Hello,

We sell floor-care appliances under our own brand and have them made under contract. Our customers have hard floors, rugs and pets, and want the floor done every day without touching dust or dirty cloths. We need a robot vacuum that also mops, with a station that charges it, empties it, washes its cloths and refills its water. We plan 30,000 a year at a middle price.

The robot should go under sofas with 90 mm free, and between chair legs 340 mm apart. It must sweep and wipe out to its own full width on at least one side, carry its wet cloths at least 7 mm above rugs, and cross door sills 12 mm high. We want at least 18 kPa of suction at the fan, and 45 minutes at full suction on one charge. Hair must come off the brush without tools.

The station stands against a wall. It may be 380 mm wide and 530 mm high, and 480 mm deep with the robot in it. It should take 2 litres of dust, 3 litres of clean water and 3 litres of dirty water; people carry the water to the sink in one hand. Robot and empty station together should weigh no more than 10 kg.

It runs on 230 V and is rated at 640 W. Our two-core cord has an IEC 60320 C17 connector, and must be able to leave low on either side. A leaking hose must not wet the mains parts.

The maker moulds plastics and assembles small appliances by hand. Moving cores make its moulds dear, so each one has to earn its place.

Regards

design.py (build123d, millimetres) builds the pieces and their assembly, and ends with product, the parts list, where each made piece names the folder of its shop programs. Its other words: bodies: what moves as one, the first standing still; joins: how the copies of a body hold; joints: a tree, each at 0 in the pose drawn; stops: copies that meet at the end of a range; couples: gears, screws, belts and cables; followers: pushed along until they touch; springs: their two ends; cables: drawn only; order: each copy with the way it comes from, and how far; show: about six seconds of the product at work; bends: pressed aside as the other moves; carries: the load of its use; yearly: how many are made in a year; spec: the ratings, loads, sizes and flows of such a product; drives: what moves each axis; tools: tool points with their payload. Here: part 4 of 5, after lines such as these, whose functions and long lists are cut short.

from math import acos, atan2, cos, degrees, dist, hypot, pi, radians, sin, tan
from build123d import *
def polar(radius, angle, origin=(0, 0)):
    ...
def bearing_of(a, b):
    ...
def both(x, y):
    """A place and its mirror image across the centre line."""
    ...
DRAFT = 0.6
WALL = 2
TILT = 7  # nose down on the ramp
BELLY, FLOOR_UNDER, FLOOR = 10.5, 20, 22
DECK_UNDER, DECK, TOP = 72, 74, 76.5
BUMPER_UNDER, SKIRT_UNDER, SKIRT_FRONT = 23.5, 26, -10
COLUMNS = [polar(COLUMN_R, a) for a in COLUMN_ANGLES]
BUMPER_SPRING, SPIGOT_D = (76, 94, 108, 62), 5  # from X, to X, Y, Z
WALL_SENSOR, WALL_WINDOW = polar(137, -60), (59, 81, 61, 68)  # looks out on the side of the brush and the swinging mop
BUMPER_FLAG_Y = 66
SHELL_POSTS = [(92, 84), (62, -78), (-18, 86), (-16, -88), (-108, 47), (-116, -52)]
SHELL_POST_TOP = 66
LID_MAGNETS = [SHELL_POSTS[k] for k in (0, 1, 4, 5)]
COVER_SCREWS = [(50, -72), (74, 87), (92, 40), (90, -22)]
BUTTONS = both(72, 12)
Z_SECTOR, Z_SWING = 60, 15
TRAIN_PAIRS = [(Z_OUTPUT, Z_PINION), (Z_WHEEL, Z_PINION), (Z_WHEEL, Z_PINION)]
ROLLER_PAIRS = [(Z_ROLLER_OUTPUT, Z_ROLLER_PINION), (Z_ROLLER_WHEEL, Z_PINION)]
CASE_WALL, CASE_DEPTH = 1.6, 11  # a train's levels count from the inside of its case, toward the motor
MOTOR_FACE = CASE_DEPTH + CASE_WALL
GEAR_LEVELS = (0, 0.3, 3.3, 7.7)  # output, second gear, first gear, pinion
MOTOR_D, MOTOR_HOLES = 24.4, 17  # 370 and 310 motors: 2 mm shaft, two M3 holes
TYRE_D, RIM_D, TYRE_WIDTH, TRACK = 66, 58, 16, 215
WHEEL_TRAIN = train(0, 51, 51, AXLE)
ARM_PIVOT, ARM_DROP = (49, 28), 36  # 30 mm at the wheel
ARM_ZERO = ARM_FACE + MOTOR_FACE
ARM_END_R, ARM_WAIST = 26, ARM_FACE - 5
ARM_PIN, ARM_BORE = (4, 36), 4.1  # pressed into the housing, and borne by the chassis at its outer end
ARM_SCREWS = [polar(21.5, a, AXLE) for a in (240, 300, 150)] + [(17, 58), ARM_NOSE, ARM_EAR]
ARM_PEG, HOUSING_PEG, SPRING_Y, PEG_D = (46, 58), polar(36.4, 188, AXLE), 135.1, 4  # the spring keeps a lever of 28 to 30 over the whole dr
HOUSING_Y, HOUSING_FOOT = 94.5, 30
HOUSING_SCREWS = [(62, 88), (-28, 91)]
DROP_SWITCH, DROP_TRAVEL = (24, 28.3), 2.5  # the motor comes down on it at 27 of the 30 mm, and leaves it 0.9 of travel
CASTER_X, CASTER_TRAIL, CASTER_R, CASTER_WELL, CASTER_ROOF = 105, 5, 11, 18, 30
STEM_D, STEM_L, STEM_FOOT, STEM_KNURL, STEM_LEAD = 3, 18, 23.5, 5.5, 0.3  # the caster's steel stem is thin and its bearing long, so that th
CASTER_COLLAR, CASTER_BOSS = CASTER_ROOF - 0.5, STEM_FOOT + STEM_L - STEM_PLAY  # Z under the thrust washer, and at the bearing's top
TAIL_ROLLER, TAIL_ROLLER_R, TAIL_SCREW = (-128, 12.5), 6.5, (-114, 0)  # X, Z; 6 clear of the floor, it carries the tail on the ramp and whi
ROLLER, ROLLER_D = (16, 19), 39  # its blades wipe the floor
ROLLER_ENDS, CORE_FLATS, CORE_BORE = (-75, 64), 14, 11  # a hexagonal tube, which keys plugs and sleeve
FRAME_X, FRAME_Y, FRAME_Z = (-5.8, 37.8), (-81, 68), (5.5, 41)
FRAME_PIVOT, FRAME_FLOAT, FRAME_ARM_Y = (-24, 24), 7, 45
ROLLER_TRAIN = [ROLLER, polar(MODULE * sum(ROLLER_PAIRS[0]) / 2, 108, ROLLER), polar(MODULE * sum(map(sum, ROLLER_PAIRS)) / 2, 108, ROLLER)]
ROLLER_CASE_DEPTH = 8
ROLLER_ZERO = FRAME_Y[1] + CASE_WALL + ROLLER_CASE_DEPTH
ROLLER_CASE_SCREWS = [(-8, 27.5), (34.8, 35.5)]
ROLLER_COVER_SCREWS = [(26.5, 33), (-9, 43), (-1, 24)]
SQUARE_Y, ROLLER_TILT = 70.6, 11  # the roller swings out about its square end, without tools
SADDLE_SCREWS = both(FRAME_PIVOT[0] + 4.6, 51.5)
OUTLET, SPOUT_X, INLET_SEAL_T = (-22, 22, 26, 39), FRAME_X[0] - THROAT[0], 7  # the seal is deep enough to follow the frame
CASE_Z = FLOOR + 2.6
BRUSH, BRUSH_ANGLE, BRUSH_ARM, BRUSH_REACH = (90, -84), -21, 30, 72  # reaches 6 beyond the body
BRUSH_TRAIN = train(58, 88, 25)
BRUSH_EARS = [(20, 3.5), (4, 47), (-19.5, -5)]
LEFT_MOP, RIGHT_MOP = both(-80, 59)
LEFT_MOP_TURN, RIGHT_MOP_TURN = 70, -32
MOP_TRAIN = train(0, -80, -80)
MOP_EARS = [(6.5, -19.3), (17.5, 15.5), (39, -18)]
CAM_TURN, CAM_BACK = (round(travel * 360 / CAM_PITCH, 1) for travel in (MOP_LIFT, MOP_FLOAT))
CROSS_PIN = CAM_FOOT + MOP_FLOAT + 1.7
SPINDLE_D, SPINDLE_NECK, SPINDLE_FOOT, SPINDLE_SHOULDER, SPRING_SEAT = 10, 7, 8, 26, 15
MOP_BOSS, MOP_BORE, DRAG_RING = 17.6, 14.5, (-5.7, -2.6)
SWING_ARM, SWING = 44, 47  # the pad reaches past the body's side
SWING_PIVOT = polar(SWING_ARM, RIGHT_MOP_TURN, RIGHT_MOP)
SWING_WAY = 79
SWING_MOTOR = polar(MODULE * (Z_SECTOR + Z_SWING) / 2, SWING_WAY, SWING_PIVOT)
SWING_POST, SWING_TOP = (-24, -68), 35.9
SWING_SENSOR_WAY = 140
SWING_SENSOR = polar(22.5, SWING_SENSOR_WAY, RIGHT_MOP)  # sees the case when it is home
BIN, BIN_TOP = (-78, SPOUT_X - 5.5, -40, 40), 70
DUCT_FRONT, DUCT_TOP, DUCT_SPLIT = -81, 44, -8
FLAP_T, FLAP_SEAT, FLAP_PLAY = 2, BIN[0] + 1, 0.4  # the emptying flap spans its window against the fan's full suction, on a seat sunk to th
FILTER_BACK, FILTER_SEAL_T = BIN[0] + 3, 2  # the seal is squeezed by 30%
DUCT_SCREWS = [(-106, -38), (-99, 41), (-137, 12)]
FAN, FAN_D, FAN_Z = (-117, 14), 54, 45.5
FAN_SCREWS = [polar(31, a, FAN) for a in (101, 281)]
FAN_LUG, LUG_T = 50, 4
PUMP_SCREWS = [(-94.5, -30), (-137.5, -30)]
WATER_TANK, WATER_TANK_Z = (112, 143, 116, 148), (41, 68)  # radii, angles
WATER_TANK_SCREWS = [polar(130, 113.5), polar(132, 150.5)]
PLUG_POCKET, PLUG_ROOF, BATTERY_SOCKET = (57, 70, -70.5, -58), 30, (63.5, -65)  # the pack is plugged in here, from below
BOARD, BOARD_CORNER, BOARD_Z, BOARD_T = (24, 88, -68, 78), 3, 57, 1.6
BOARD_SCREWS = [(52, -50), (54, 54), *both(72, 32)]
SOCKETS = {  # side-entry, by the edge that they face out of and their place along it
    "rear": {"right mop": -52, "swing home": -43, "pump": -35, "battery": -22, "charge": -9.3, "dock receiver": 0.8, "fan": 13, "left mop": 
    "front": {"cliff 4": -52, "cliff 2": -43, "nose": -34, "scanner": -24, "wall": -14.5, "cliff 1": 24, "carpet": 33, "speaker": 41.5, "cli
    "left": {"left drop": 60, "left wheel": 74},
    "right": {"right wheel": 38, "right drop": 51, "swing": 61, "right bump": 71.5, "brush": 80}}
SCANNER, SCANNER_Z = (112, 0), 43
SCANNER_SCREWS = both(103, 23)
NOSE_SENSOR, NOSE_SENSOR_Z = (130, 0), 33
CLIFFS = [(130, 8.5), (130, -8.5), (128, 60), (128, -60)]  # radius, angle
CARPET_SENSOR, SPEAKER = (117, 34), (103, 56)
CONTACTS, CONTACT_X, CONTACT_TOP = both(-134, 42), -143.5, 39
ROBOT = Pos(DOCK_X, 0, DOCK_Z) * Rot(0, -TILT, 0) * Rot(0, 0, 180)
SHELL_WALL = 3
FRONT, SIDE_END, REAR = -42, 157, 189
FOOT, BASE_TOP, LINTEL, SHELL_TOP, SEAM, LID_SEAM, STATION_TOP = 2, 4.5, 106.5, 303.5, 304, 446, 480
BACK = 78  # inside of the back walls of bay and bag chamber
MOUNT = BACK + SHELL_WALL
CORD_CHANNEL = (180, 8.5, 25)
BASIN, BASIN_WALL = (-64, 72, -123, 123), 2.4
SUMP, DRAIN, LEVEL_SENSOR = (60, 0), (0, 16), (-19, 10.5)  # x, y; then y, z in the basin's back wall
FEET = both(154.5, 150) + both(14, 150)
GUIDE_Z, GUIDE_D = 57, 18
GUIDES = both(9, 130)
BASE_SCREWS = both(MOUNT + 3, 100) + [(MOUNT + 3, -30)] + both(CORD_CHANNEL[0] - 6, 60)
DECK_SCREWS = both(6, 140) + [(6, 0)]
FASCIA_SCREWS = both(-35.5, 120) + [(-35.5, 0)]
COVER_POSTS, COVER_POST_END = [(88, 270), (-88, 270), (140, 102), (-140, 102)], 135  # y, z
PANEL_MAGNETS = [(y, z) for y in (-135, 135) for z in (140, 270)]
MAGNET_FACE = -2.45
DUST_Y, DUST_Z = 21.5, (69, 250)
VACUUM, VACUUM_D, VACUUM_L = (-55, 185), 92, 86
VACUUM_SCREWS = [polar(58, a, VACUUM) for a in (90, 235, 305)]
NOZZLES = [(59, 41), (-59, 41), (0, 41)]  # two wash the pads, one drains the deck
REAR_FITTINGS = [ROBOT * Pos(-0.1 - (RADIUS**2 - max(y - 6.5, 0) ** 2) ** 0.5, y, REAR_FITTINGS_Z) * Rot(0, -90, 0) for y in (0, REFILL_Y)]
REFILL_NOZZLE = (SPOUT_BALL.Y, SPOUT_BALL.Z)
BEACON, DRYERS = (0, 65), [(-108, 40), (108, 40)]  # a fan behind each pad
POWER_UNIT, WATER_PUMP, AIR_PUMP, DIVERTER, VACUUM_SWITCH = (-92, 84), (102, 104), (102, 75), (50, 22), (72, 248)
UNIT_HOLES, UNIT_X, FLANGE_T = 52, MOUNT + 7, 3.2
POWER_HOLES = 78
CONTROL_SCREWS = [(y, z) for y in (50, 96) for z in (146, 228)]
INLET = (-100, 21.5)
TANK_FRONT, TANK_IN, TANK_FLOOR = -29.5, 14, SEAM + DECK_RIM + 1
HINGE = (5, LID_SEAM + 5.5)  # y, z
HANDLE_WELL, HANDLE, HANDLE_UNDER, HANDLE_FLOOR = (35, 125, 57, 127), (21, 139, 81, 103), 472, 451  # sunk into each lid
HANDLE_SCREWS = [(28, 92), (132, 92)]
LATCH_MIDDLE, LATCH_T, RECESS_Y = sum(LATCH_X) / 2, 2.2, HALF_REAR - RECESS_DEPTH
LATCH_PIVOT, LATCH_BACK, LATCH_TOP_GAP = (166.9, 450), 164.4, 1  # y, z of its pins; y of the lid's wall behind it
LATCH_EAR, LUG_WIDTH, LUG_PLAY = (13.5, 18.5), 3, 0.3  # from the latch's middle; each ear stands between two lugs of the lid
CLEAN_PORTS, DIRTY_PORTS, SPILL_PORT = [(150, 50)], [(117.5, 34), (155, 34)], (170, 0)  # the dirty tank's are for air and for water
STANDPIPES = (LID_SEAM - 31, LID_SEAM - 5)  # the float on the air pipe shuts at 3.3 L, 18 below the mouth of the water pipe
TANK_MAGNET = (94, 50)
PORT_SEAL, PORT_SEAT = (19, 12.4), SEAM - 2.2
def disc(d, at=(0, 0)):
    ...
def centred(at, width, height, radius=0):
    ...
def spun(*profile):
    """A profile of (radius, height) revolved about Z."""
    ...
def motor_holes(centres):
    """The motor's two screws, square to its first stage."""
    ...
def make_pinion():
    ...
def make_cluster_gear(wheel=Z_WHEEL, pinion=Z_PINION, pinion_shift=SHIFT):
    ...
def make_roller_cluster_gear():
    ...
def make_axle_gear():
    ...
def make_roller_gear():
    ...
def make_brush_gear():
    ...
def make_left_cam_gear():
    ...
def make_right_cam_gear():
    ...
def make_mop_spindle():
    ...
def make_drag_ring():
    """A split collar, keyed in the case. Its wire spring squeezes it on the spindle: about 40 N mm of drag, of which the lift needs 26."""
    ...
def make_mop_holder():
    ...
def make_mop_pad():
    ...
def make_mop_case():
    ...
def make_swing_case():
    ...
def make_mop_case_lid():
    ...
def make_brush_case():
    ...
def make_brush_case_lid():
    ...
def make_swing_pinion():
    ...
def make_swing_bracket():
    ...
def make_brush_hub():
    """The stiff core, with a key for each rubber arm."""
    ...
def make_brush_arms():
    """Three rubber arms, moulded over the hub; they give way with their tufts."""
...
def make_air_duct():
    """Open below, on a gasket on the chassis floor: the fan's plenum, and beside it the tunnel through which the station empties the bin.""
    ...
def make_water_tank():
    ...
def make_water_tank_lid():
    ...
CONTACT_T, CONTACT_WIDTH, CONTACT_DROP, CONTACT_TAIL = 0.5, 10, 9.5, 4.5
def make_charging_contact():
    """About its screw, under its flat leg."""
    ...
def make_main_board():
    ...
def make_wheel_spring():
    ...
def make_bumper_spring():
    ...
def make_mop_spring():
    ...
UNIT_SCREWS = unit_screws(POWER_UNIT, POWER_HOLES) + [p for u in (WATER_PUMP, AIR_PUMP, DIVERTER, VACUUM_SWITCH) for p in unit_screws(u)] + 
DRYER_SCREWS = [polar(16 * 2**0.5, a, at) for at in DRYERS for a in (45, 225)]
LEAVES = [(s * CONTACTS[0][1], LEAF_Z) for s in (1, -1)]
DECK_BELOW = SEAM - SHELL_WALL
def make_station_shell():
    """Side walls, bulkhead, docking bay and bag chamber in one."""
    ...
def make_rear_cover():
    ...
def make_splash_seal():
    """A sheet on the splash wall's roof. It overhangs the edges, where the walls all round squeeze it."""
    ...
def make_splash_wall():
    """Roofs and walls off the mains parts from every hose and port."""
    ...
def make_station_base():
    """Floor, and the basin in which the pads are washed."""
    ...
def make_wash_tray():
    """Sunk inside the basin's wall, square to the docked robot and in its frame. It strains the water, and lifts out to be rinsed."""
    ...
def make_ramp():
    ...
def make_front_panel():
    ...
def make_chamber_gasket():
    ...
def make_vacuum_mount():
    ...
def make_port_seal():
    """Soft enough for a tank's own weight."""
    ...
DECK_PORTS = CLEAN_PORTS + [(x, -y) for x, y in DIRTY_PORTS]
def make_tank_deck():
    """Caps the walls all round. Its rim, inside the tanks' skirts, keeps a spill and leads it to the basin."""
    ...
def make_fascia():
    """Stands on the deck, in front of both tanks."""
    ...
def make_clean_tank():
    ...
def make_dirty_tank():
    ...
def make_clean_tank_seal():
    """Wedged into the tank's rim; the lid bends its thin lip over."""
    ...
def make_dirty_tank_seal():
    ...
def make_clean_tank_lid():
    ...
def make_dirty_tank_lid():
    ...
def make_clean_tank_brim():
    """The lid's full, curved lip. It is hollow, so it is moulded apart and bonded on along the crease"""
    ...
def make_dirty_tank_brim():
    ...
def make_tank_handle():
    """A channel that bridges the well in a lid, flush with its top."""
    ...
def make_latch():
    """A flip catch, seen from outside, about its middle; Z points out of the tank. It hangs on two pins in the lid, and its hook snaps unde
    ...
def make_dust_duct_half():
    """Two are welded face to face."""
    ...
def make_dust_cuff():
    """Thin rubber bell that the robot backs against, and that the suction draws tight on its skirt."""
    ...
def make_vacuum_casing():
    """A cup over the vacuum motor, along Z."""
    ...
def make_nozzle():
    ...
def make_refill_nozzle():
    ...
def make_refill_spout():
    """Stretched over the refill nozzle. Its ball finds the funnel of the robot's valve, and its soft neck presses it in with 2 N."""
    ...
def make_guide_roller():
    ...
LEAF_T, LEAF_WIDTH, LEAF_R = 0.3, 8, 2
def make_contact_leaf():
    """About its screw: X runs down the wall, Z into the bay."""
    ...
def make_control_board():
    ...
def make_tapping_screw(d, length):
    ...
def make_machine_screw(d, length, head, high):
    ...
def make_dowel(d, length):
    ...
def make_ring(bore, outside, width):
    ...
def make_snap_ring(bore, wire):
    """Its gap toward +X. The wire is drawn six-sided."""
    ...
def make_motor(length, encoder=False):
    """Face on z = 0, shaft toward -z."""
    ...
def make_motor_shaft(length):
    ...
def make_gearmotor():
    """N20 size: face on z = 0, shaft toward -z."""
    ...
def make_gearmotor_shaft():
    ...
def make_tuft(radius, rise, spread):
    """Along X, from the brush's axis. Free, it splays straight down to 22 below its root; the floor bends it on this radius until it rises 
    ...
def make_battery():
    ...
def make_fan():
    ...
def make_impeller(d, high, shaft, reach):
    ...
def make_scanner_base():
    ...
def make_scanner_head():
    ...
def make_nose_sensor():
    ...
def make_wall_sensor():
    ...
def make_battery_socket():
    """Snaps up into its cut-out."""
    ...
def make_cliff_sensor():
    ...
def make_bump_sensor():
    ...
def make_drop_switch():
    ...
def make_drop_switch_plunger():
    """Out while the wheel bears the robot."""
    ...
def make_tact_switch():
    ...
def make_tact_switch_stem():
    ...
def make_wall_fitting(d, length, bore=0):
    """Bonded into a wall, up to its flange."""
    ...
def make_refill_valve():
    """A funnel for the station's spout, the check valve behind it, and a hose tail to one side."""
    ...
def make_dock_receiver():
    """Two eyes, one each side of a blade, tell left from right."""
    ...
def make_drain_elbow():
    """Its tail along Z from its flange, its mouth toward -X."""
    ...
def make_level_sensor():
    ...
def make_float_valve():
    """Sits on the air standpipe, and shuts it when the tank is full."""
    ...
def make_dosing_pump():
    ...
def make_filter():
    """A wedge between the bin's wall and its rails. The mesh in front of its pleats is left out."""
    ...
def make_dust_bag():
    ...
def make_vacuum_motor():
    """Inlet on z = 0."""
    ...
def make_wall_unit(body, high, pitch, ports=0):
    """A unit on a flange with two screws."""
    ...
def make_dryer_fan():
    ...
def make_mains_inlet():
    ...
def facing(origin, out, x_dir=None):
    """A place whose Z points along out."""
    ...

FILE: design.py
def over(places, z, frame=ROBOT):
    return [frame * Pos(*p, z) for p in places]


def under(places, z, frame=ROBOT):
    return [frame * Pos(*p, z) * Rot(180, 0, 0) for p in places]


def behind(places, x):
    return [facing((x, *p), (1, 0, 0)) for p in places]


def before(places, x):
    return [facing((x, *p), (-1, 0, 0)) for p in places]


def on_bin_wall(x, lean):
    return ROBOT * Pos(x, 0, FLOOR) * Rot(0, lean, 0) * Pos(0, 0, -FLOOR) * Plane.YZ.location


class Train:
    """The places of a gear train's parts, from its output to its motor, with the teeth in mesh."""

    def __init__(self, frame, centres, phase=0, pairs=TRAIN_PAIRS, levels=GEAR_LEVELS, face=MOTOR_FACE):
        self.frame, self.centres, self.pairs, angles = frame, centres, pairs, [phase]
        for a, b, (driven, driver) in zip(centres, centres[1:], pairs):
            angles.append(bearing_of(a, b) + 180 + (bearing_of(a, b) - angles[-1]) * driven / driver + 180 / driver)
        self.output, *self.clusters, self.pinion = [frame * Pos(*c, z) * Rot(0, 0, a) for c, z, a in zip(centres, levels, angles)]
        self.motor = frame * Pos(*centres[-1], face) * Rot(0, 0, bearing_of(*centres[-2:]))
        self.motor_screws = under(motor_holes(centres), face - CASE_WALL, frame)
        self.pins = over(centres[1:-1], -1.5, frame)


def socket_place(name):
    """On the main board's edge, and the way it faces."""
    x0, x1, y0, y1 = BOARD
    edge, t = next((edge, row[name]) for edge, row in SOCKETS.items() if name in row)
    return {"rear": ((x0, t), (-1, 0)), "front": ((x1, t), (1, 0)), "right": ((t, y0), (0, -1)), "left": ((t, y1), (0, 1))}[edge]


SIDES = (1, -1)  # left, right
WHEELS = [Train(ROBOT * facing((0, s * ARM_ZERO, 0), (0, -s, 0)), [(x, s * z) for x, z in WHEEL_TRAIN]) for s in SIDES]
MOPS = [Train(ROBOT * Pos(*at, CASE_Z) * Rot(0, 0, turn), MOP_TRAIN) for at, turn in ((LEFT_MOP, LEFT_MOP_TURN), (RIGHT_MOP, RIGHT_MOP_TURN))]
SWEEPER = Train(ROBOT * Pos(*BRUSH, CASE_Z), BRUSH_TRAIN, BRUSH_ANGLE)
BEATER = Train(ROBOT * facing((0, ROLLER_ZERO, 0), (0, -1, 0)), ROLLER_TRAIN, 0, ROLLER_PAIRS, (0, 0.3, 4.7), ROLLER_CASE_DEPTH + CASE_WALL)
ROLLER_AXIS = ROBOT * facing((ROLLER[0], 0, ROLLER[1]), (0, 1, 0))
IDLER_END = ROBOT * facing((ROLLER[0], ROLLER_ENDS[0], ROLLER[1]), (0, -1, 0))
BRUSH_AXIS = ROBOT * Pos(*BRUSH) * Rot(0, 0, BRUSH_ANGLE)
CASTER = ROBOT * Pos(CASTER_X, 0)
CASTER_AXLE = CASTER * facing((-CASTER_TRAIL, 0, CASTER_R), (0, 1, 0))
TAIL_AXLE = ROBOT * facing((TAIL_ROLLER[0], 0, TAIL_ROLLER[1]), (0, 1, 0))
SWING_PHASE = Rot(0, 0, SWING_WAY + 180 + 180 / Z_SWING)
SWING_DRIVE = ROBOT * Pos(*SWING_MOTOR, SWING_TOP + WALL)
VACUUM_AXIS = behind([VACUUM], MOUNT)[0]
DUCT_MIDDLE = (0, DUST_Y, sum(DUST_Z) / 2)
LATCHES = [facing((LATCH_MIDDLE, s * RECESS_Y, 0), (0, s, 0), (-s, 0, 0)) for s in SIDES]
LEAF_PLACES = [facing((BACK, *p), (-1, 0, 0), (0, 0, -1)) for p in LEAVES]
DROP_SWITCHES = [ROBOT * facing((DROP_SWITCH[0], s * (HOUSING_Y - 2.9), DROP_SWITCH[1]), (0, -1, 0)) for s in SIDES]
SPRING_WAY = bearing_of(HOUSING_PEG, ARM_PEG)
MOTOR_L, SMALL_MOTOR_L = 30.8, 18.5


def across(point, y, side):
    """On a wheel module, at X and Z, facing outward."""
    return ROBOT * facing((point[0], side * y, point[1]), (0, side, 0))


if __name__ == "__main__":
    screw, middle_screw = (make_tapping_screw(2.9, length) for length in (9.5, 8))
    small_screw, long_small_screw = make_tapping_screw(2.2, 6.5), make_tapping_screw(2.2, 9.5)
    motor_screw, gear_pin, short_pin, washer = make_machine_screw(3, 4, 5.6, 2.4), make_dowel(2, 14), make_dowel(2, 12), make_ring(3.2, 7, 0.5)
    pinion, cluster, motor, shaft = make_pinion(), make_cluster_gear(), make_motor(MOTOR_L), make_motor_shaft(MOTOR_L)
    wheel_motor, axle_gear, hub, tyre = make_motor(MOTOR_L, True), make_axle_gear(), make_wheel_hub(), make_tyre()
    mop_lid, spindle, holder, mop_pad, tuft = make_mop_case_lid(), make_mop_spindle(), make_mop_holder(), make_mop_pad(), make_tuft(32, 0, 0.3)
    cliff, button, contact, jet, leaf = make_cliff_sensor(), make_button(), make_charging_contact(), make_nozzle(), make_contact_leaf()
    latch, duct_half, guide, vacuum_mount = make_latch(), make_dust_duct_half(), make_guide_roller(), make_vacuum_mount()
    pump, handle = make_wall_unit(disc(27), 56, UNIT_HOLES, 2), make_tank_handle()
    assembly = Compound(children=[
        make_station_base(),  # Station base-1
        make_station_shell(),  # Station shell-1
        make_rear_cover(),  # Rear cover-1
        make_splash_wall(),  # Splash wall-1
        make_splash_seal(),  # Splash seal-1
        make_front_panel(),  # Front panel-1
        make_tank_deck(),  # Tank deck-1
        make_fascia(),  # Fascia-1
        make_ramp(),  # Ramp-1
        ROBOT * make_wash_tray(),  # Wash tray-1
        facing((BASIN[1] - BASIN_WALL + 0.1, *DRAIN), (1, 0, 0), (0, 0, 1)) * make_drain_elbow(),  # Drain elbow-1
        before([LEVEL_SENSOR], BASIN[1] - BASIN_WALL + 0.03)[0] * make_level_sensor(),  # Level sensor-1
        *[p * spun((0, 0), (0, -2), (6.7, -2), (8, 0)) for p in over(FEET, FOOT, Location())],  # Foot
        *[p * screw for p in under(BASE_SCREWS, FOOT + 1, Location())],  # Base screw
        *[p * screw for p in over(DECK_SCREWS, SEAM - 1, Location())],  # Deck screw
        *[p * screw for p in under(FASCIA_SCREWS, DECK_BELOW, Location())],  # Fascia screw
        *[p * screw for p in behind(COVER_POSTS, COVER_POST_END + WALL)],  # Rear screw
        *[p * make_ring(0, 8, 3) for p in behind(PANEL_MAGNETS, MAGNET_FACE)],  # Keeper magnet
        *[p * make_ring(0, 8, 3) for p in before(PANEL_MAGNETS, MAGNET_FACE)],  # Panel magnet
        behind([(0, 0)], -3)[0] * make_chamber_gasket(),  # Chamber gasket-1
        make_dust_bag(),  # Dust bag-1
        *[facing(DUCT_MIDDLE, (0, s, 0)) * duct_half for s in SIDES],  # Dust duct half
        make_dust_cuff(),  # Dust cuff-1
        *[VACUUM_AXIS * Pos(0, 0, z) * vacuum_mount for z in (0, VACUUM_L + 2.2)],  # Vacuum mount
        VACUUM_AXIS * Pos(0, 0, 3.6) * make_vacuum_motor(),  # Vacuum motor-1
        VACUUM_AXIS * Pos(0, 0, 9) * make_impeller(82, 14, 8, VACUUM_L - 22.5),  # Vacuum impeller-1
        VACUUM_AXIS * make_vacuum_casing(),  # Vacuum casing-1
        *[p * screw for p in behind(VACUUM_SCREWS, UNIT_X + FLANGE_T)],  # Casing screw
        behind([POWER_UNIT], UNIT_X)[0] * make_wall_unit(centred((0, 0), 68, 40, 2), 30, POWER_HOLES),  # Power unit-1
        behind([WATER_PUMP], UNIT_X)[0] * pump,  # Water pump-1
        behind([AIR_PUMP], UNIT_X)[0] * pump,  # Air pump-1
        behind([DIVERTER], UNIT_X)[0] * make_wall_unit(centred((0, 0), 30, 22, 2), 34, UNIT_HOLES, 3),  # Diverter valve-1
        behind([VACUUM_SWITCH], UNIT_X)[0] * make_wall_unit(disc(22), 14, UNIT_HOLES, 2),  # Vacuum switch-1
        *[p * screw for p in behind(UNIT_SCREWS, UNIT_X + FLANGE_T)],  # Unit screw
        *[p * make_dryer_fan() for p in behind(DRYERS, UNIT_X)],  # Dryer fan
        *[p * screw for p in behind(DRYER_SCREWS, UNIT_X + 3)],  # Dryer screw
        behind([(0, 0)], UNIT_X)[0] * make_control_board(),  # Control board-1
        *[p * middle_screw for p in behind(CONTROL_SCREWS, UNIT_X + BOARD_T)],  # Control board screw
        behind([INLET], CORD_CHANNEL[0])[0] * make_mains_inlet(),  # Mains inlet-1
        *[p * jet for p in before(NOZZLES, BACK)],  # Nozzle
        before([REFILL_NOZZLE], BACK)[0] * make_refill_nozzle(),  # Refill nozzle-1
        before([REFILL_NOZZLE], BACK)[0] * make_refill_spout(),  # Refill spout-1
        before([BEACON], BACK)[0] * make_wall_fitting(8, 10),  # Beacon-1
        *[p * leaf for p in LEAF_PLACES],  # Contact leaf
        *[p * middle_screw for p in before(LEAVES, BACK - LEAF_T)],  # Leaf screw
        *[p * guide for p in over(GUIDES, GUIDE_Z, Location())],  # Guide roller
        *[p * washer for p in over(GUIDES, GUIDE_Z + 5.2, Location())],  # Guide washer
        *[p * screw for p in over(GUIDES, GUIDE_Z + 5.7, Location())],  # Guide screw
        *[p * make_port_seal() for p in over(DECK_PORTS, PORT_SEAT, Location())],  # Port seal
        *[p * flat_piece(centred((0, 0), 12, 8, 1), 4) for p in under(both(*TANK_MAGNET), DECK_BELOW, Location())],  # Tank sensor
        make_clean_tank(),  # Clean tank-1
        make_dirty_tank(),  # Dirty tank-1
        Pos(*CLEAN_PORTS[0], TANK_FLOOR + SHELL_WALL + 2) * make_wall_fitting(11, 12, 4),  # Tank valve-1
        Pos(*DECK_PORTS[1], STANDPIPES[0]) * make_float_valve(),  # Float valve-1
        *[p * make_ring(0, 8, 3) for p in under(both(*TANK_MAGNET), SEAM + 3.2, Location())],  # Tank magnet
        make_clean_tank_seal(),  # Clean tank seal-1
        make_dirty_tank_seal(),  # Dirty tank seal-1
        make_clean_tank_lid(),  # Clean tank lid-1
        make_dirty_tank_lid(),  # Dirty tank lid-1
        *[facing((x, s * HINGE[0], HINGE[1]), (1, 0, 0)) * make_dowel(3, 16) for s in SIDES for x in (TANK_FRONT + 1.8, REAR - 16.3)],  # Hinge pin
        make_clean_tank_brim(),  # Clean tank brim-1
        make_dirty_tank_brim(),  # Dirty tank brim-1
        *[Pos(0, y, 0) * handle for y in (0, -HANDLE[2] - HANDLE[3])],  # Tank handle
        *[p * middle_screw for s in SIDES for p in under([(x, s * y) for x, y in HANDLE_SCREWS], HANDLE_UNDER - SHELL_WALL, Location())],  # Handle screw
        *[p * latch for p in LATCHES],  # Latch
        *[facing((LATCH_MIDDLE + x * sum(LATCH_EAR) / 2 - 6, s * LATCH_PIVOT[0], LATCH_PIVOT[1]), (1, 0, 0)) * short_pin for s in SIDES for x in (-1, 1)],  # Latch pin
        ROBOT * make_chassis(),  # Chassis-1
        ROBOT * make_bottom_cover(),  # Bottom cover-1
        *[p * screw for p in under(COVER_SCREWS, FLOOR_UNDER - WALL)],  # Bottom screw
        ROBOT * make_upper_shell(),  # Upper shell-1
        *[p * screw for p in over(SHELL_POSTS, SHELL_POST_TOP + WALL)],  # Shell screw
        ROBOT * make_top_lid(),  # Top lid-1
        *[p * make_ring(0, 6, 3) for p in over(LID_MAGNETS, SHELL_POST_TOP + 4.45)],  # Lid magnet
        *[p * button for p in over(BUTTONS, 0)],  # Button
        ROBOT * make_bumper(),  # Bumper-1
        ROBOT * make_bumper_strip(),  # Bumper strip-1
        ROBOT * make_nose_window(),  # Nose window-1
        *[p * long_small_screw for p in under(COLUMNS, BUMPER_UNDER - 1.6)],  # Strip screw
        *[ROBOT * facing((BUMPER_SPRING[0], s * BUMPER_SPRING[2], BUMPER_SPRING[3]), (1, 0, 0)) * make_bumper_spring() for s in SIDES],  # Bumper spring
        *[p * make_bump_sensor() for p in over(both(110, BUMPER_FLAG_Y), DECK_UNDER - 5)],  # Bump sensor
        *[p * small_screw for p in under(both(110, BUMPER_FLAG_Y), DECK_UNDER - 6.5)],  # Bump sensor screw
        over([WALL_SENSOR], DECK_UNDER - 5)[0] * make_wall_sensor(),  # Wall sensor-1
        under([WALL_SENSOR], DECK_UNDER - 10)[0] * long_small_screw,  # Wall sensor screw-1
        ROBOT * make_left_wheel_housing(),  # Left wheel housing-1
        ROBOT * make_right_wheel_housing(),  # Right wheel housing-1
        *[p * screw for s in SIDES for p in over([(x, s * y) for x, y in HOUSING_SCREWS], HOUSING_FOOT + 2.5)],  # Housing screw
        *[across(ARM_PIVOT, HOUSING_Y - 6, s) * make_dowel(*ARM_PIN) for s in SIDES],  # Arm pin
        ROBOT * make_left_arm_case(),  # Left arm case-1
        ROBOT * make_right_arm_case(),  # Right arm case-1
        ROBOT * make_left_arm_cover(),  # Left arm cover-1
        ROBOT * make_right_arm_cover(),  # Right arm cover-1
        *[across(p, ARM_ZERO + 0.1, s) * small_screw for s in SIDES for p in ARM_SCREWS],  # Arm screw
        *[ROBOT * facing((x, s * SPRING_Y, z), (polar(1, SPRING_WAY)[0], 0, polar(1, SPRING_WAY)[1])) * make_wheel_spring() for s in SIDES for x, z in [polar(PEG_D / 2, SPRING_WAY, HOUSING_PEG)]],  # Wheel spring
        *[p * make_drop_switch() for p in DROP_SWITCHES],  # Drop switch
        *[p * make_drop_switch_plunger() for p in DROP_SWITCHES],  # Drop switch plunger
        *[t.motor * wheel_motor for t in WHEELS],  # Wheel motor
        *[t.motor * shaft for t in WHEELS],  # Wheel motor shaft
        *[t.output * axle_gear for t in WHEELS],  # Axle gear
        *[t.output * Pos(0, 0, 12) * make_ring(10.7, 16, 5) for t in WHEELS],  # Axle bearing outer ring
        *[t.output * Pos(0, 0, 12) * make_ring(8, 10.6, 5) for t in WHEELS],  # Axle bearing inner ring

        *[t.output * Pos(0, 0, MOTOR_FACE + 1) * hub for t in WHEELS],  # Wheel hub
        *[t.output * Pos(0, 0, MOTOR_FACE + 1) * tyre for t in WHEELS],  # Tyre
        *[t.output * Pos(0, 0, MOTOR_FACE + TYRE_WIDTH - 1.6) * screw for t in WHEELS],  # Wheel screw
        *[p * cluster for t in (*WHEELS, *MOPS, SWEEPER) for p in t.clusters],  # Cluster gear
        *[p * gear_pin for t in (*WHEELS, *MOPS, SWEEPER) for p in t.pins],  # Gear pin
        *[t.pinion * pinion for t in (*WHEELS, *MOPS, SWEEPER, BEATER)],  # Pinion
        *[p * motor_screw for t in (*WHEELS, *MOPS, SWEEPER, BEATER) for p in t.motor_screws],  # Motor screw
        CASTER * make_caster_fork(),  # Caster fork-1
        CASTER_AXLE * make_caster_wheel(),  # Caster wheel-1
        CASTER_AXLE * Pos(0, 0, -8) * make_dowel(2.5, 16),  # Caster pin-1
        CASTER * Pos(0, 0, STEM_FOOT) * make_caster_stem(),  # Caster stem-1
        CASTER * Pos(0, 0, CASTER_COLLAR) * washer,  # Caster washer-1
        ROBOT * make_tail_fork(),  # Tail fork-1
        TAIL_AXLE * make_tail_roller(),  # Tail roller-1
        TAIL_AXLE * Pos(0, 0, -8) * make_dowel(2.5, 16),  # Tail pin-1
        under([TAIL_SCREW], FLOOR_UNDER - WALL)[0] * screw,  # Tail screw-1
        ROBOT * make_roller_frame(),  # Roller frame-1
        ROBOT * make_roller_case(),  # Roller case-1
        ROBOT * make_roller_case_cover(),  # Roller case cover-1
        ROBOT * make_roller_guard(),  # Roller guard-1
        *[across(p, FRAME_Y[1] + CASE_WALL, 1) * small_screw for p in ROLLER_CASE_SCREWS],  # Roller case screw
        *[across(p, ROLLER_ZERO + CASE_WALL, 1) * small_screw for p in ROLLER_COVER_SCREWS],  # Roller cover screw
        ROBOT * facing((0, sum(ROLLER_ENDS), 0), (0, -1, 0)) * make_squeegee(),  # Squeegee-1
        *[p * make_ring(2.8, 8, 0.8) for p in over(SADDLE_SCREWS, FRAME_PIVOT[1] + 2.1)],  # Saddle washer
        *[p * small_screw for p in over(SADDLE_SCREWS, FRAME_PIVOT[1] + 2.9)],  # Saddle screw
        BEATER.motor * motor,  # Roller motor-1
        BEATER.motor * shaft,  # Roller motor shaft-1
        BEATER.clusters[0] * make_roller_cluster_gear(),  # Roller cluster gear-1
        BEATER.pins[0] * Pos(0, 0, -1.5) * short_pin,  # Roller gear pin-1
        BEATER.output * make_roller_gear(),  # Roller gear-1
        ROLLER_AXIS * make_roller_core(),  # Roller core-1
        ROLLER_AXIS * make_roller_sleeve(),  # Roller sleeve-1
        ROLLER_AXIS * Pos(0, 0, ROLLER_ENDS[1]) * make_drive_plug(),  # Drive plug-1
        IDLER_END * make_idler_plug(),  # Idler plug-1
        IDLER_END * Pos(0, 0, -5) * make_dowel(3, 12),  # Idler pin-1
        IDLER_END * Pos(0, 0, 3) * make_ring(3, 5.2, 4),  # Idler bearing inner ring-1
        IDLER_END * Pos(0, 0, 3) * make_ring(5.3, 10, 4),  # Idler bearing outer ring-1
        IDLER_END * make_bearing_cap(),  # Bearing cap-1
        on_bin_wall(SPOUT_X - INLET_SEAL_T, 0) * make_inlet_seal(),  # Inlet seal-1
        SWEEPER.frame * make_brush_case(),  # Brush case-1
        SWEEPER.frame * make_brush_case_lid(),  # Brush case lid-1
        SWEEPER.output * make_brush_gear(),  # Brush gear-1
        SWEEPER.motor * make_motor(SMALL_MOTOR_L),  # Brush motor-1
        SWEEPER.motor * make_motor_shaft(SMALL_MOTOR_L),  # Brush motor shaft-1
        BRUSH_AXIS * make_brush_hub(),  # Brush hub-1
        BRUSH_AXIS * make_brush_arms(),  # Brush arms-1
        BRUSH_AXIS * make_tuft(9, 6.8, 0.25),  # Bent tuft-1
        *[BRUSH_AXIS * Rot(0, 0, a) * tuft for a in (120, 240)],  # Tuft
        *[ROBOT * Pos(*BRUSH, CASE_Z - down) * make_ring(0, 4, 2) for down in (16, 18)],  # Brush magnet
        MOPS[0].frame * make_mop_case(),  # Mop case-1
        MOPS[1].frame * make_swing_case(),  # Swing case-1
        *[t.frame * mop_lid for t in MOPS],  # Mop case lid
        *[p * small_screw for t, ears in ((MOPS[0], MOP_EARS), (MOPS[1], MOP_EARS), (SWEEPER, BRUSH_EARS)) for p in over(ears, MOTOR_FACE, t.frame)],  # Case lid screw
        *[p * small_screw for p in under(FIXED_CASE_SCREWS, FLOOR_UNDER)],  # Case screw
        *[t.motor * motor for t in MOPS],  # Mop motor
        *[t.motor * shaft for t in MOPS],  # Mop motor shaft
        MOPS[0].output * make_left_cam_gear(),  # Left cam gear-1
        MOPS[1].output * make_right_cam_gear(),  # Right cam gear-1
        *[t.output * spindle for t in MOPS],  # Mop spindle
        *[t.output * facing((-6, 0, CROSS_PIN), (1, 0, 0)) * short_pin for t in MOPS],  # Cross pin
        *[t.output * Pos(0, 0, SPINDLE_SHOULDER - CASE_Z) * make_mop_spring() for t in MOPS],  # Mop spring
        *[t.output * make_drag_ring() for t in MOPS],  # Drag ring
        *[t.output * Pos(0, 0, DRAG_RING[1] - 1.65) * make_snap_ring(11.76, 1) for t in MOPS],  # Drag spring
        *[t.output * Pos(0, 0, SPINDLE_SHOULDER - CASE_Z - 4) * make_ring(0, 4, 2) for t in MOPS],  # Spindle magnet
        *[t.output * Pos(0, 0, -CASE_Z) * holder for t in MOPS],  # Mop holder
        *[t.output * Pos(0, 0, SPINDLE_SHOULDER - CASE_Z - 5.9) * small_screw for t in MOPS],  # Holder screw
        *[t.output * Pos(0, 0, -CASE_Z) * mop_pad for t in MOPS],  # Mop pad
        ROBOT * make_swing_bracket(),  # Swing bracket-1
        *[p * screw for p in over((SWING_PIVOT, SWING_POST), SWING_TOP + WALL)],  # Bracket screw
        SWING_DRIVE * make_gearmotor(),  # Swing motor-1
        SWING_DRIVE * SWING_PHASE * make_gearmotor_shaft(),  # Swing motor shaft-1
        ROBOT * Pos(*SWING_MOTOR, FLOOR + 0.6) * SWING_PHASE * make_swing_pinion(),  # Swing pinion-1
        *[p * make_machine_screw(1.6, 4, 3.2, 1.3) for p in under([polar(4.5, a, SWING_MOTOR) for a in (0, 180)], SWING_TOP)],  # Swing motor screw
        ROBOT * Pos(*SWING_SENSOR, FLOOR) * Rot(0, 0, SWING_SENSOR_WAY) * flat_piece(centred((0, 0), 6, 8, 0.5), 10),  # Swing sensor-1
        ROBOT * make_bin(),  # Bin-1
        ROBOT * make_bin_lid(),  # Bin lid-1
        ROBOT * make_filter(),  # Filter-1
        on_bin_wall(FILTER_BACK - FILTER_SEAL_T, -DRAFT) * make_filter_seal(),  # Filter seal-1
        on_bin_wall(BIN[1] - 2.12, DRAFT) * make_inlet_flap(),  # Inlet flap-1
        on_bin_wall(FLAP_SEAT - FLAP_T, 0) * make_emptying_flap(),  # Emptying flap-1
        ROBOT * make_air_duct(),  # Air duct-1
        ROBOT * Pos(0, 0, FLOOR) * make_duct_gasket(),  # Duct gasket-1
        on_bin_wall(DUCT_FRONT, -DRAFT) * make_duct_seal(),  # Duct seal-1
        *[p * screw for p in under(DUCT_SCREWS, FLOOR_UNDER)],  # Duct screw
        ROBOT * Pos(*FAN, DUCT_TOP) * make_fan_seal(),  # Fan seal-1
        ROBOT * make_fan(),  # Fan-1
        ROBOT * Pos(*FAN, FAN_Z + 3) * make_impeller(42, 10, 3, 8.9),  # Fan impeller-1
        *[p * screw for p in over(FAN_SCREWS + PUMP_SCREWS, FAN_LUG + LUG_T)],  # Fan screw
        ROBOT * make_dosing_pump(),  # Dosing pump-1
        ROBOT * make_water_tank(),  # Water tank-1
        ROBOT * make_water_tank_lid(),  # Water tank lid-1
        *[p * screw for p in over(WATER_TANK_SCREWS, WATER_TANK_Z[0] + WALL)],  # Water tank screw
        REAR_FITTINGS[0] * make_dock_receiver(),  # Dock receiver-1
        REAR_FITTINGS[1] * make_refill_valve(),  # Refill valve-1
        *[p * contact for p in over(CONTACTS, CONTACT_TOP - CONTACT_T)],  # Charging contact
        *[p * middle_screw for p in over(CONTACTS, CONTACT_TOP)],  # Contact screw
        ROBOT * make_battery(),  # Battery-1
        over([BATTERY_SOCKET], PLUG_ROOF)[0] * make_battery_socket(),  # Battery socket-1
        ROBOT * Pos(0, 0, BOARD_Z) * make_main_board(),  # Main board-1
        *[p * small_screw for p in over(BOARD_SCREWS, BOARD_Z + BOARD_T)],  # Board screw
        *[p * make_tact_switch() for p in over(BUTTONS, BOARD_Z + BOARD_T)],  # Button switch
        *[p * make_tact_switch_stem() for p in over(BUTTONS, BOARD_Z + BOARD_T)],  # Button switch stem
        ROBOT * make_scanner_base(),  # Scanner base-1
        ROBOT * Pos(*SCANNER, SCANNER_Z) * make_scanner_head(),  # Scanner head-1
        *[p * screw for p in over(SCANNER_SCREWS, SCANNER_Z + 2)],  # Scanner screw
        ROBOT * Pos(*NOSE_SENSOR, NOSE_SENSOR_Z) * make_nose_sensor(),  # Nose sensor-1
        ROBOT * Pos(*NOSE_SENSOR, NOSE_SENSOR_Z + 5) * make_tapping_screw(2.9, 13),  # Nose sensor screw-1
        *[ROBOT * Rot(0, 0, a) * Pos(r, 0) * cliff for r, a in CLIFFS],  # Cliff sensor
        ROBOT * Pos(*CARPET_SENSOR, FLOOR + 6) * make_wall_fitting(14, 11),  # Carpet sensor-1
        ROBOT * Pos(*SPEAKER, FLOOR) * make_ring(0, 24, 5),  # Speaker-1
    ])


def each(name, *numbers):
    return [f"{name}-{n}" for n in numbers or (1,)]


def run(name, count, first=1):
    return each(name, *range(first, first + count))


def one(*names):
    return [f"{name}-1" for name in names]


def point(frame, *p):
    return [round(v, 4) for v in (frame * Pos(*p)).position]


def way(frame, *v):
    return [round(b - a, 6) for a, b in zip(frame.position, (frame * Pos(*v)).position)]


def made(material, finish, *names):
    return {name: {"folder": name.lower().replace(" ", "_"), "material": material, "finish": finish} for name in names}


def standard(size, *names):
    return {name: {"bought": size} for name in names}


def unit(name, finish, **grams):
    """A bought unit; one that moves has a fixed and a moving piece."""
    return {piece.replace("_", " "): {"bought": name, "finish": finish, "grams": g} for piece, g in grams.items()}


GRAPHITE, BLACK, WHITE = "#2e2e2e plastic", "#1b1b1b plastic", "#e6e3da plastic"
pieces = {
    **made("ABS V0", GRAPHITE, "Station shell", "Rear cover", "Station base", "Tank deck", "Vacuum casing", "Splash wall"),
    **made("ABS", GRAPHITE, "Fascia", "Ramp", "Wash tray", "Clean tank", "Dirty tank", "Clean tank lid", "Dirty tank lid", "Clean tank brim", "Dirty tank brim", "Latch", "Tank handle", "Dust duct half", "Nozzle", "Refill nozzle"),
    **made("ABS", "#353535 plastic", "Front panel", "Bumper", "Upper shell", "Top lid", "Button"),
    **made("PC-ABS V0", BLACK, "Chassis"),
    **made("ABS", "#262626 plastic", "Bottom cover", "Bumper strip", "Left wheel housing", "Right wheel housing", "Left arm case", "Right arm case", "Wheel hub", "Roller frame", "Roller guard", "Swing bracket", "Mop holder", "Air duct"),
    **made("ABS", "clear", "Bin", "Bin lid", "Water tank", "Water tank lid"),
    **made("PC", "#0c0c10 plastic", "Nose window"),
    **made("acetal (POM)", WHITE, "Axle gear", "Brush gear", "Left cam gear", "Right cam gear", "Roller gear", "Pinion", "Swing pinion", "Cluster gear", "Roller cluster gear"),
    **made("acetal (POM)", BLACK, "Guide roller", "Drive plug", "Idler plug", "Bearing cap", "Caster wheel", "Tail roller", "Drag ring"),
    **made("PA6", BLACK, "Mop spindle", "Caster fork", "Tail fork", "Brush hub", "Left arm cover", "Right arm cover", "Roller case", "Roller case cover", "Brush case", "Brush case lid", "Mop case", "Swing case", "Mop case lid"),
    **made("TPE", "black rubber", "Tyre", "Brush arms"),
    **made("TPE", "#555a60 rubber", "Roller sleeve"),
    **made("silicone", "#505050 rubber", "Clean tank seal", "Dirty tank seal", "Dust cuff", "Refill spout"),
    **made("rubber EPDM", "black rubber", "Inlet flap", "Emptying flap", "Squeegee"),
    **made("foam", "black foam", "Inlet seal", "Filter seal", "Duct seal", "Duct gasket", "Fan seal", "Chamber gasket", "Vacuum mount", "Port seal", "Splash seal"),  # closed-cell EPDM sponge
    **made("felt", "#3c3c3c felt", "Mop pad"),  # pre-shrunk microfibre with a loop backing
    **made("aluminium 6063-T6", "aluminium", "Roller core"),
    **made("stainless steel 304", "stainless steel", "Mop spring"),
    **made("spring steel", "steel", "Wheel spring", "Bumper spring"),
    **made("stainless steel 304", "stainless steel", "Caster stem"),
    **made("brass C260", "nickel", "Charging contact"),
    **made("phosphor bronze", "nickel", "Contact leaf"),
    **made("FR4", "green", "Main board", "Control board"),
    **standard("TAPPING 2.9x9.5", "Base screw", "Deck screw", "Fascia screw", "Rear screw", "Dryer screw", "Guide screw", "Bottom screw", "Shell screw", "Housing screw", "Wheel screw", "Bracket screw", "Duct screw", "Water tank screw", "Scanner screw", "Casing screw", "Unit screw", "Fan screw", "Tail screw"),
    **standard("TAPPING 2.9x13", "Nose sensor screw"),
    **standard("TAPPING 2.2x6.5", "Bump sensor screw", "Arm screw", "Roller case screw", "Roller cover screw", "Saddle screw", "Case lid screw", "Case screw", "Holder screw", "Board screw"),
    **standard("TAPPING 2.2x9.5", "Strip screw", "Wall sensor screw"),
    **standard("TAPPING 2.9x8", "Control board screw", "Handle screw", "Leaf screw", "Contact screw"),
    **standard("ISO7045 M3x4", "Motor screw"),
    **standard("ISO7045 M1.6x4", "Swing motor screw"),
    **standard("ISO7089 M3", "Guide washer", "Caster washer"),
    **standard("ISO2338 2x14", "Gear pin"),
    **standard("ISO2338 2x12", "Roller gear pin"),
    **standard("ISO2338 3x12", "Idler pin"),
    **standard("BEARING 688", "Axle bearing outer ring", "Axle bearing inner ring"),
    **standard("BEARING 623", "Idler bearing outer ring", "Idler bearing inner ring"),
    **standard("MAGNET 8x3", "Panel magnet", "Keeper magnet", "Tank magnet"),
    **standard("MAGNET 6x3", "Lid magnet"),
    **standard("MAGNET 4x2", "Spindle magnet", "Brush magnet"),
    **standard("FOOT 16x2", "Foot"),
    **unit("grooved pin ISO 8742 2 x 12", "stainless steel", Cross_pin=0.3, Latch_pin=0.3),
    **unit("grooved pin ISO 8741 2.5 x 16", "steel", Caster_pin=0.6, Tail_pin=0.6),
    **unit("grooved pin ISO 8741 3 x 16", "stainless steel", Hinge_pin=0.9),
    **unit("steel pin 4 x 36, knurled for 10 at one end", "steel", Arm_pin=3.5),
    **unit("wide washer ISO 7093 M2.5", "zinc steel", Saddle_washer=0.3),
    **unit("round wire snap ring DIN 7993 A12, stainless spring steel", "stainless steel", Drag_spring=0.2),
    **unit("brushed DC motor 370, 12 V 6 W, with knurled shaft and Hall encoder", "zinc steel", Wheel_motor=57, Wheel_motor_shaft=0.9),
    **unit("brushed DC motor 370, 12 V 6 W, with knurled shaft", "zinc steel", Mop_motor=52, Mop_motor_shaft=0.9),
    **unit("brushed DC motor 370, 12 V 11 W, with knurled shaft", "zinc steel", Roller_motor=55, Roller_motor_shaft=0.9),
    **unit("brushed DC motor 310, 12 V 1.5 W, with knurled shaft", "zinc steel", Brush_motor=24, Brush_motor_shaft=0.6),
    **unit("geared DC motor N20, 12 V 1 W, 298:1, with Hall encoder and overload clutch", "brass", Swing_motor=11, Swing_motor_shaft=1),
    **unit("brushless suction fan motor 14.4 V 40 W 20 kPa, with driver and speed signal", WHITE, Fan=105, Fan_impeller=20),
    **unit("time-of-flight laser scanner 5 V 1.5 W, with motor and encoder", BLACK, Scanner_base=30, Scanner_head=20),
    **unit("vacuum motor 230 V 600 W with thermal cut-out", "zinc steel", Vacuum_motor=900, Vacuum_impeller=50),
    **unit("lithium-ion battery pack 14.4 V 5200 mAh, 4S2P 18650, with protection board, thermistor and plug", "#1f6fd0 plastic", Battery=400),
    **unit("peristaltic dosing pump 5 V 1 W", WHITE, Dosing_pump=32),
    **unit("peristaltic water pump 20 V 6 W, tight at rest", WHITE, Water_pump=110),
    **unit("diaphragm air pump 20 V 6 W, with a relief valve at 10 kPa of vacuum", WHITE, Air_pump=110),
    **unit("in-line vacuum switch 30 V 0.1 A, set to 7 kPa", BLACK, Vacuum_switch=12),
    **unit("optical liquid level sensor 5 V", "clear", Level_sensor=2),
    **unit("potted Hall sensor module 5 V", BLACK, Tank_sensor=1),
    **unit("ABS bulkhead elbow with a barb for 8 mm hose", WHITE, Drain_elbow=2),
    **unit("solenoid diverter valve 3/2, 20 V 3 W", BLACK, Diverter_valve=60),
    **unit("axial fan 40 x 20, 20 V 2 W", BLACK, Dryer_fan=28),
    **unit("enclosed power supply 60 W, 230 V to 20 V 3 A, double insulated, with fuse and a 3 A triac output", BLACK, Power_unit=150),
    **unit("mains inlet IEC 60320 C18, 10 A, snap-in", BLACK, Mains_inlet=7),
    **unit("infrared beacon and receiver module 5 V", "#200808 plastic", Beacon=1),
    **unit("twin infrared receiver and sender module 3.3 V", "#200808 plastic", Dock_receiver=1),
    **unit("infrared obstacle sensor 3.3 V", BLACK, Nose_sensor=2),
    **unit("infrared wall distance sensor 3.3 V", BLACK, Wall_sensor=1),
    **unit("reflective optical sensor 3.3 V", BLACK, Swing_sensor=1),
    **unit("snap-in Micro-Fit connector, three poles, 8 A", BLACK, Battery_socket=2),
    **unit("infrared cliff sensor 3.3 V, snap-in", BLACK, Cliff_sensor=2),
    **unit("ultrasonic carpet sensor 3.3 V", "aluminium", Carpet_sensor=4),
    **unit("slotted optical sensor 3.3 V", BLACK, Bump_sensor=1),
    **unit("long-stroke microswitch 30 V 0.1 A", BLACK, Drop_switch=0.9, Drop_switch_plunger=0.1),
    **unit("tact switch 6 x 6 x 5", BLACK, Button_switch=0.25, Button_switch_stem=0.05),
    **unit("speaker 8 ohm 1 W, 24 mm", BLACK, Speaker=6),
    **unit("check valve cartridge 11 mm, with funnel mouth and hose tail", WHITE, Refill_valve=1),
    **unit("poppet valve cartridge 11 mm", WHITE, Tank_valve=2),
    **unit("float shut-off valve 10 mm", WHITE, Float_valve=4),
    **unit("pleated HEPA filter cassette, 230 cm2, with mesh pre-filter", "#f2f2ee plastic", Filter=12),
    **unit("nonwoven dust bag 2.5 L with collar", "#f2f2ee fabric", Dust_bag=28),
    **unit("nylon bristle tuft", "#c9c9c9 plastic", Tuft=0.3, Bent_tuft=0.3),
}
for name in ("Wheel motor", "Mop motor", "Roller motor", "Brush motor"):
    pieces[name]["threads"] = [{"male": False, "d": 3, "pitch": 0.5, "from": [*p, 0], "to": [*p, 3.5]} for p in both(0, MOTOR_HOLES / 2)]
pieces["Swing motor"]["threads"] = [{"male": False, "d": 1.6, "pitch": 0.35, "from": [x, 0, 0], "to": [x, 0, 2.6]} for x in (4.5, -4.5)]
for name in ("Tuft", "Bent tuft", "Contact leaf", "Drag ring", "Drag spring"):
    pieces[name]["flexible"] = True
pieces["Bent tuft"]["bought"] = "nylon bristle tuft, as bent by the floor"

bodies, joints, couples, followers, joins, drives, stops, springs = {"station": []}, [], [], [], [], [], [], []
UP, DOWN, AHEAD, ASTERN = (way(ROBOT, *v) for v in ((0, 0, 1), (0, 0, -1), (1, 0, 0), (-1, 0, 0)))
OFF_DOCK, RUN = 270, 510


def joint(name, kind, on, frame, copies, **more):
    """A body and its joint, along or about the Z of that frame."""
    bodies[name] = copies
    joints.append({"name": name, "type": kind, "on": on, "moves": name, "at": point(frame, 0, 0, 0), "axis": way(frame, 0, 0, 1), **more})


def gearing(name, on, train, output, clusters, pinion, motor, rated, peak, rpm):
    """The gears behind a driven joint, each following the one before."""
    lead = name
    for k, (frame, (driven, driver), copy) in enumerate(zip([*train.clusters, train.pinion], train.pairs, [*clusters, pinion])):
        follower = f"{name} gear {len(clusters) - k}" if copy != pinion else f"{name} rotor"
        joint(follower, "hinge", on, frame, [copy] if copy != pinion else [pinion, motor[1]])
        couples.append({"follows": follower, "drive": lead, "ratio": -driven / driver, "between": [copy, output]})
        lead, output = follower, copy
    joins.append([pinion, motor[1], "press"])
    drives.append({"joint": name, "by": motor, "rated": rated, "peak": peak, "speed": rpm * 6})


def put(copies, direction, travel=15):
    return {"put": copies, "from": direction, "travel": travel} if direction else {"put": copies}


def group(name, *steps):
    return {"group": name, "steps": list(steps)}


WEST, EAST, SKY, GROUND = [-1, 0, 0], [1, 0, 0], [0, 0, 1], [0, 0, -1]

bodies["robot"] = one("Chassis", "Bottom cover", "Upper shell", "Top lid", "Left wheel housing", "Right wheel housing", "Brush case", "Brush case lid", "Brush motor", "Mop case", "Mop case lid", "Mop motor", "Drag ring", "Drag spring", "Swing bracket", "Swing motor", "Swing sensor", "Wall sensor", "Wall sensor screw", "Tail fork", "Tail pin", "Tail screw", "Battery socket", "Bin", "Bin lid", "Filter", "Filter seal", "Inlet flap", "Emptying flap", "Air duct", "Duct seal", "Duct gasket", "Fan seal", "Fan", "Dosing pump", "Water tank", "Water tank lid", "Dock receiver", "Refill valve", "Battery", "Main board", "Scanner base", "Nose sensor", "Nose sensor screw", "Carpet sensor", "Speaker")
for name, count in {"Bottom screw": 4, "Shell screw": 6, "Lid magnet": 4, "Button switch": 2, "Bumper spring": 2, "Bump sensor": 2, "Bump sensor screw": 2, "Housing screw": 4, "Arm pin": 2, "Wheel spring": 2, "Drop switch": 2, "Saddle washer": 2, "Saddle screw": 2, "Case screw": 4, "Bracket screw": 2, "Swing motor screw": 2, "Duct screw": 3, "Fan screw": 4, "Water tank screw": 2, "Charging contact": 2, "Contact screw": 2, "Board screw": 4, "Scanner screw": 2, "Cliff sensor": 4}.items():
    bodies["robot"] += run(name, count)
bodies["robot"] += each("Gear pin", 5, 6, 9, 10) + each("Motor screw", 5, 6, 9, 10) + each("Case lid screw", 1, 2, 3, 7, 8, 9)
joints.append({"name": "dock", "type": "turn-slide", "on": "station", "moves": "robot", "at": point(CASTER_AXLE, 0, 0, 0), "axis": WEST, "about": [0, 1, 0], "range": {"slide": [0, RUN], "turn": [0, TILT]}, "after": {"left mop lift": CAM_TURN, "right mop lift": -CAM_TURN}, "lifts_off": True, "comes_out": True})

robot_steps = [put(one("Chassis"), None), put(run("Cliff sensor", 4) + one("Carpet sensor", "Swing sensor", "Speaker", "Dock receiver", "Refill valve"), UP), put(one("Battery socket"), DOWN, 25)]
joins += [[c, "Chassis-1", "snap"] for c in run("Cliff sensor", 4) + one("Battery socket")] + [[c, "Chassis-1", "glue"] for c in one("Carpet sensor", "Swing sensor", "Speaker", "Dock receiver", "Refill valve")]

joint("caster swivel", "hinge", "robot", CASTER * Pos(0, 0, CASTER_ROOF + 3), one("Caster fork", "Caster pin", "Caster stem", "Caster washer"), after={"dock.slide": OFF_DOCK, "dock.turn": TILT})
joint("caster wheel", "hinge", "caster swivel", CASTER_AXLE, one("Caster wheel"))
joins += [[pin, "Caster fork-1", "press"] for pin in one("Caster pin", "Caster stem")]
robot_steps += [group("caster", put(one("Caster fork"), None), put(one("Caster wheel"), DOWN, 25), put(one("Caster pin"), way(ROBOT, 0, 1, 0), 28)), put(one("Caster stem"), UP, 25), put(one("Caster washer"), DOWN, 25), put(["@caster"], DOWN, 40)]
joint("tail roller", "hinge", "robot", TAIL_AXLE, one("Tail roller"))
joins.append(["Tail pin-1", "Tail fork-1", "press"])
robot_steps += [group("tail", put(one("Tail fork"), None), put(one("Tail roller"), DOWN), put(one("Tail pin"), way(ROBOT, 0, 1, 0), 20)), put(["@tail"], DOWN), put(one("Tail screw"), DOWN)]

wheel_steps = []
for n, side, s, t in zip((1, 2), ("Left", "Right"), SIDES, WHEELS):
    arm, wheel, out, inward = f"{side.lower()} arm", f"{side.lower()} wheel", way(ROBOT, 0, s, 0), way(ROBOT, 0, -s, 0)
    case, cover, housing = one(f"{side} arm case", f"{side} arm cover", f"{side} wheel housing")
    pair, motor = (2 * n - 1, 2 * n), [f"Wheel motor-{n}", f"Wheel motor shaft-{n}"]
    rings, gears = [f"Axle bearing outer ring-{n}", f"Axle bearing inner ring-{n}"], each("Cluster gear", *pair)
    cover_screws = run("Arm screw", len(ARM_SCREWS), len(ARM_SCREWS) * (n - 1) + 1)
    joint(arm, "hinge", "robot", ROBOT * facing((ARM_PIVOT[0], s * ARM_WAIST, ARM_PIVOT[1]), (0, -1, 0)), [case, cover, motor[0], rings[0], *cover_screws, *each("Gear pin", *pair), *each("Motor screw", *pair)], range=[0, ARM_DROP], lifted=True, after={"dock.slide": OFF_DOCK})
    stops += [{"joint": arm, "at": a, "between": [case, housing]} for a in (0, ARM_DROP)]
    springs.append({"copy": f"Wheel spring-{n}", **{end: [body, point(ROBOT, x, s * SPRING_Y, z)] for end, body, (x, z) in (("from", "robot", polar(PEG_D / 2, SPRING_WAY, HOUSING_PEG)), ("to", arm, polar(-PEG_D / 2, SPRING_WAY, ARM_PEG)))}})
    joint(wheel, "hinge", arm, t.output * Pos(0, 0, 14), [f"Axle gear-{n}", rings[1], f"Wheel hub-{n}", f"Tyre-{n}", f"Wheel screw-{n}"])
    gearing(wheel, arm, t, f"Axle gear-{n}", gears, f"Pinion-{n}", motor, 0.2, 0.6, 90)
    switch, sensing = [f"Drop switch-{n}", f"Drop switch plunger-{n}"], f"{side.lower()} drop switch"
    joint(sensing, "slide", "robot", DROP_SWITCHES[n - 1] * facing((0, 3, 0), (0, -1, 0)), switch[1:], range=[0, DROP_TRAVEL])
    stops += [{"joint": sensing, "at": a, "between": switch} for a in (0, DROP_TRAVEL)]
    followers.append({"joint": sensing, "between": [switch[1], motor[0]], "toward": -1})
    joins += [[f"Tyre-{n}", f"Wheel hub-{n}", "overmould"], [rings[0], case, "press"], [f"Arm pin-{n}", housing, "press"], [switch[0], housing, "press"], *([pin, case, "press"] for pin in each("Gear pin", *pair))]
    wheel_steps += [
        group(f"{wheel} rim", put([f"Wheel hub-{n}"], None), put([f"Tyre-{n}"], out, 20)),
        group(arm, put([case], None), put(rings, out), put(motor, inward), put(each("Motor screw", *pair), out), put([f"Pinion-{n}"], out), put(each("Gear pin", *pair), out), put(gears[1:], out), put(gears[:1], out), put([f"Axle gear-{n}"], out, 30), put([cover], out), put(cover_screws, out), put([f"@{wheel} rim"], inward, 20), put([f"Wheel screw-{n}"], inward)),
        group(f"{wheel} module", put([housing], None), put([f"Arm pin-{n}"], out), put(switch, inward), put([f"@{arm}"], out, 60), put([f"Wheel spring-{n}"], out)),
        put([f"@{wheel} module"], UP, 75), put(each("Housing screw", *pair), UP)]

LEFT, RIGHT = way(ROBOT, 0, 1, 0), way(ROBOT, 0, -1, 0)
roller_motor, idler_rings = one("Roller motor", "Roller motor shaft"), one("Idler bearing outer ring", "Idler bearing inner ring")
joint("roller frame", "hinge", "robot", ROBOT * facing((FRAME_PIVOT[0], 0, FRAME_PIVOT[1]), (0, -1, 0)), one("Roller frame", "Roller case", "Roller case cover", "Roller guard", "Squeegee", "Roller motor", "Roller gear pin", "Idler bearing outer ring", "Bearing cap", "Inlet seal") + run("Roller case screw", 2) + run("Roller cover screw", 3) + each("Motor screw", 11, 12), range=[0, FRAME_FLOAT])
stops += [{"joint": "roller frame", "at": a, "between": one("Roller frame", "Chassis")} for a in (0, FRAME_FLOAT)]
joint("roller", "hinge", "roller frame", BEATER.output * Pos(0, 0, 9), one("Roller gear", "Roller core", "Roller sleeve", "Drive plug", "Idler plug", "Idler pin", "Idler bearing inner ring"))
gearing("roller", "roller frame", BEATER, "Roller gear-1", one("Roller cluster gear"), "Pinion-6", roller_motor, 0.06, 0.2, 1300)
joins += [one(a, b) + ["press"] for a, b in (("Roller sleeve", "Roller core"), ("Drive plug", "Roller core"), ("Idler plug", "Roller core"), ("Idler pin", "Idler plug"), ("Idler bearing outer ring", "Bearing cap"), ("Roller gear pin", "Roller case"))] + [one("Inlet seal", "Roller frame") + ["glue"], one("Squeegee", "Roller guard") + ["glue"], one("Roller guard", "Roller frame") + ["snap"]]
roller_steps = [
    group("bearing cap", put(one("Bearing cap"), None), put(idler_rings, LEFT)),
    group("roller", put(one("Roller core"), None), put(one("Roller sleeve"), LEFT, 145), put(one("Drive plug"), LEFT), put(one("Idler plug"), RIGHT), put(one("Idler pin"), RIGHT), put(["@bearing cap"], RIGHT)),
    {"put": ["@roller"], "turn": {"at": point(ROBOT, ROLLER[0], SQUARE_Y, ROLLER[1]), "axis": AHEAD, "angle": ROLLER_TILT}, "path": [way(ROBOT * Rot(ROLLER_TILT, 0, 0), 0, -6, 0), way(ROBOT, 0, 0, -45)]},
    group("roller guard", put(one("Roller guard"), None), put(one("Squeegee"), DOWN)), put(["@roller guard"], DOWN, 20)]
robot_steps += [
    group("roller drive", put(one("Roller case"), None), put(roller_motor, RIGHT), put(each("Motor screw", 11, 12), LEFT), put(["Pinion-6"], LEFT), put(one("Roller gear pin"), LEFT), put(one("Roller cluster gear"), LEFT), put(one("Roller gear"), LEFT), put(one("Roller case cover"), LEFT), put(run("Roller cover screw", 3), LEFT)),
    group("roller frame", put(one("Roller frame"), None), put(["@roller drive"], LEFT, 45), put(run("Roller case screw", 2), LEFT), put(one("Inlet seal"), ASTERN)),
    put(["@roller frame"], UP, 75), put(run("Saddle washer", 2), UP), put(run("Saddle screw", 2), UP), *wheel_steps]


def flat_drive(name, n, case, lid, output, motor, *inside):
    """A flat gearbox is filled from above; its motor comes with the lid."""
    pair = (2 * n - 1, 2 * n)
    joins.extend([pin, case, "press"] for pin in each("Gear pin", *pair))
    return [group(f"{name} lid", put([lid], None), put(motor, UP), put(each("Motor screw", *pair), DOWN), put([f"Pinion-{n}"], DOWN)),
            group(name, put([case], None), *inside[:1], put([output], UP, 25), put(each("Gear pin", *pair), UP), *(put([g], UP) for g in each("Cluster gear", *pair)), put([f"@{name} lid"], UP, 25), put(run("Case lid screw", 3, 3 * n - 8), UP), *inside[1:]),
            put([f"@{name}"], UP, 70)]


brush_motor, tufts = one("Brush motor", "Brush motor shaft"), one("Bent tuft") + run("Tuft", 2)
joint("side brush", "hinge", "robot", SWEEPER.output, one("Brush gear", "Brush hub", "Brush arms") + run("Brush magnet", 2) + tufts)
gearing("side brush", "robot", SWEEPER, "Brush gear-1", each("Cluster gear", 9, 10), "Pinion-5", brush_motor, 0.04, 0.15, 150)
joins += [one("Brush arms", "Brush hub") + ["overmould"], *([t, "Brush arms-1", "press"] for t in tufts)]
joins += [["Brush magnet-1", "Brush gear-1", "press"], ["Brush magnet-2", "Brush hub-1", "glue"], ["Brush magnet-1", "Brush magnet-2", "magnet"]]
robot_steps.append(group("brush gear", put(one("Brush gear"), None), put(["Brush magnet-1"], DOWN)))
robot_steps += flat_drive("brush drive", 5, "Brush case-1", "Brush case lid-1", "@brush gear", brush_motor)

joint("mop swing", "hinge", "robot", ROBOT * Pos(*SWING_PIVOT, FLOOR + 7), one("Swing case") + ["Mop case lid-2", "Mop motor-2", "Drag ring-2", "Drag spring-2"] + each("Gear pin", 7, 8) + each("Motor screw", 7, 8) + run("Case lid screw", 3, 4), range=[0, SWING], after={"dock.slide": OFF_DOCK, "dock.turn": TILT})

stops += [{"joint": "mop swing", "at": a, "between": one("Swing case", "Chassis")} for a in (0, SWING)]
joint("swing pinion", "hinge", "robot", SWING_DRIVE, one("Swing pinion", "Swing motor shaft"))
couples.append({"follows": "swing pinion", "drive": "mop swing", "ratio": -Z_SECTOR / Z_SWING, "between": one("Swing pinion", "Swing case")})
drives.append({"joint": "mop swing", "by": one("Swing motor", "Swing motor shaft"), "rated": 0.25, "peak": 0.35, "speed": 60})
joins.append(one("Swing pinion", "Swing motor shaft") + ["press"])
mop_steps = []
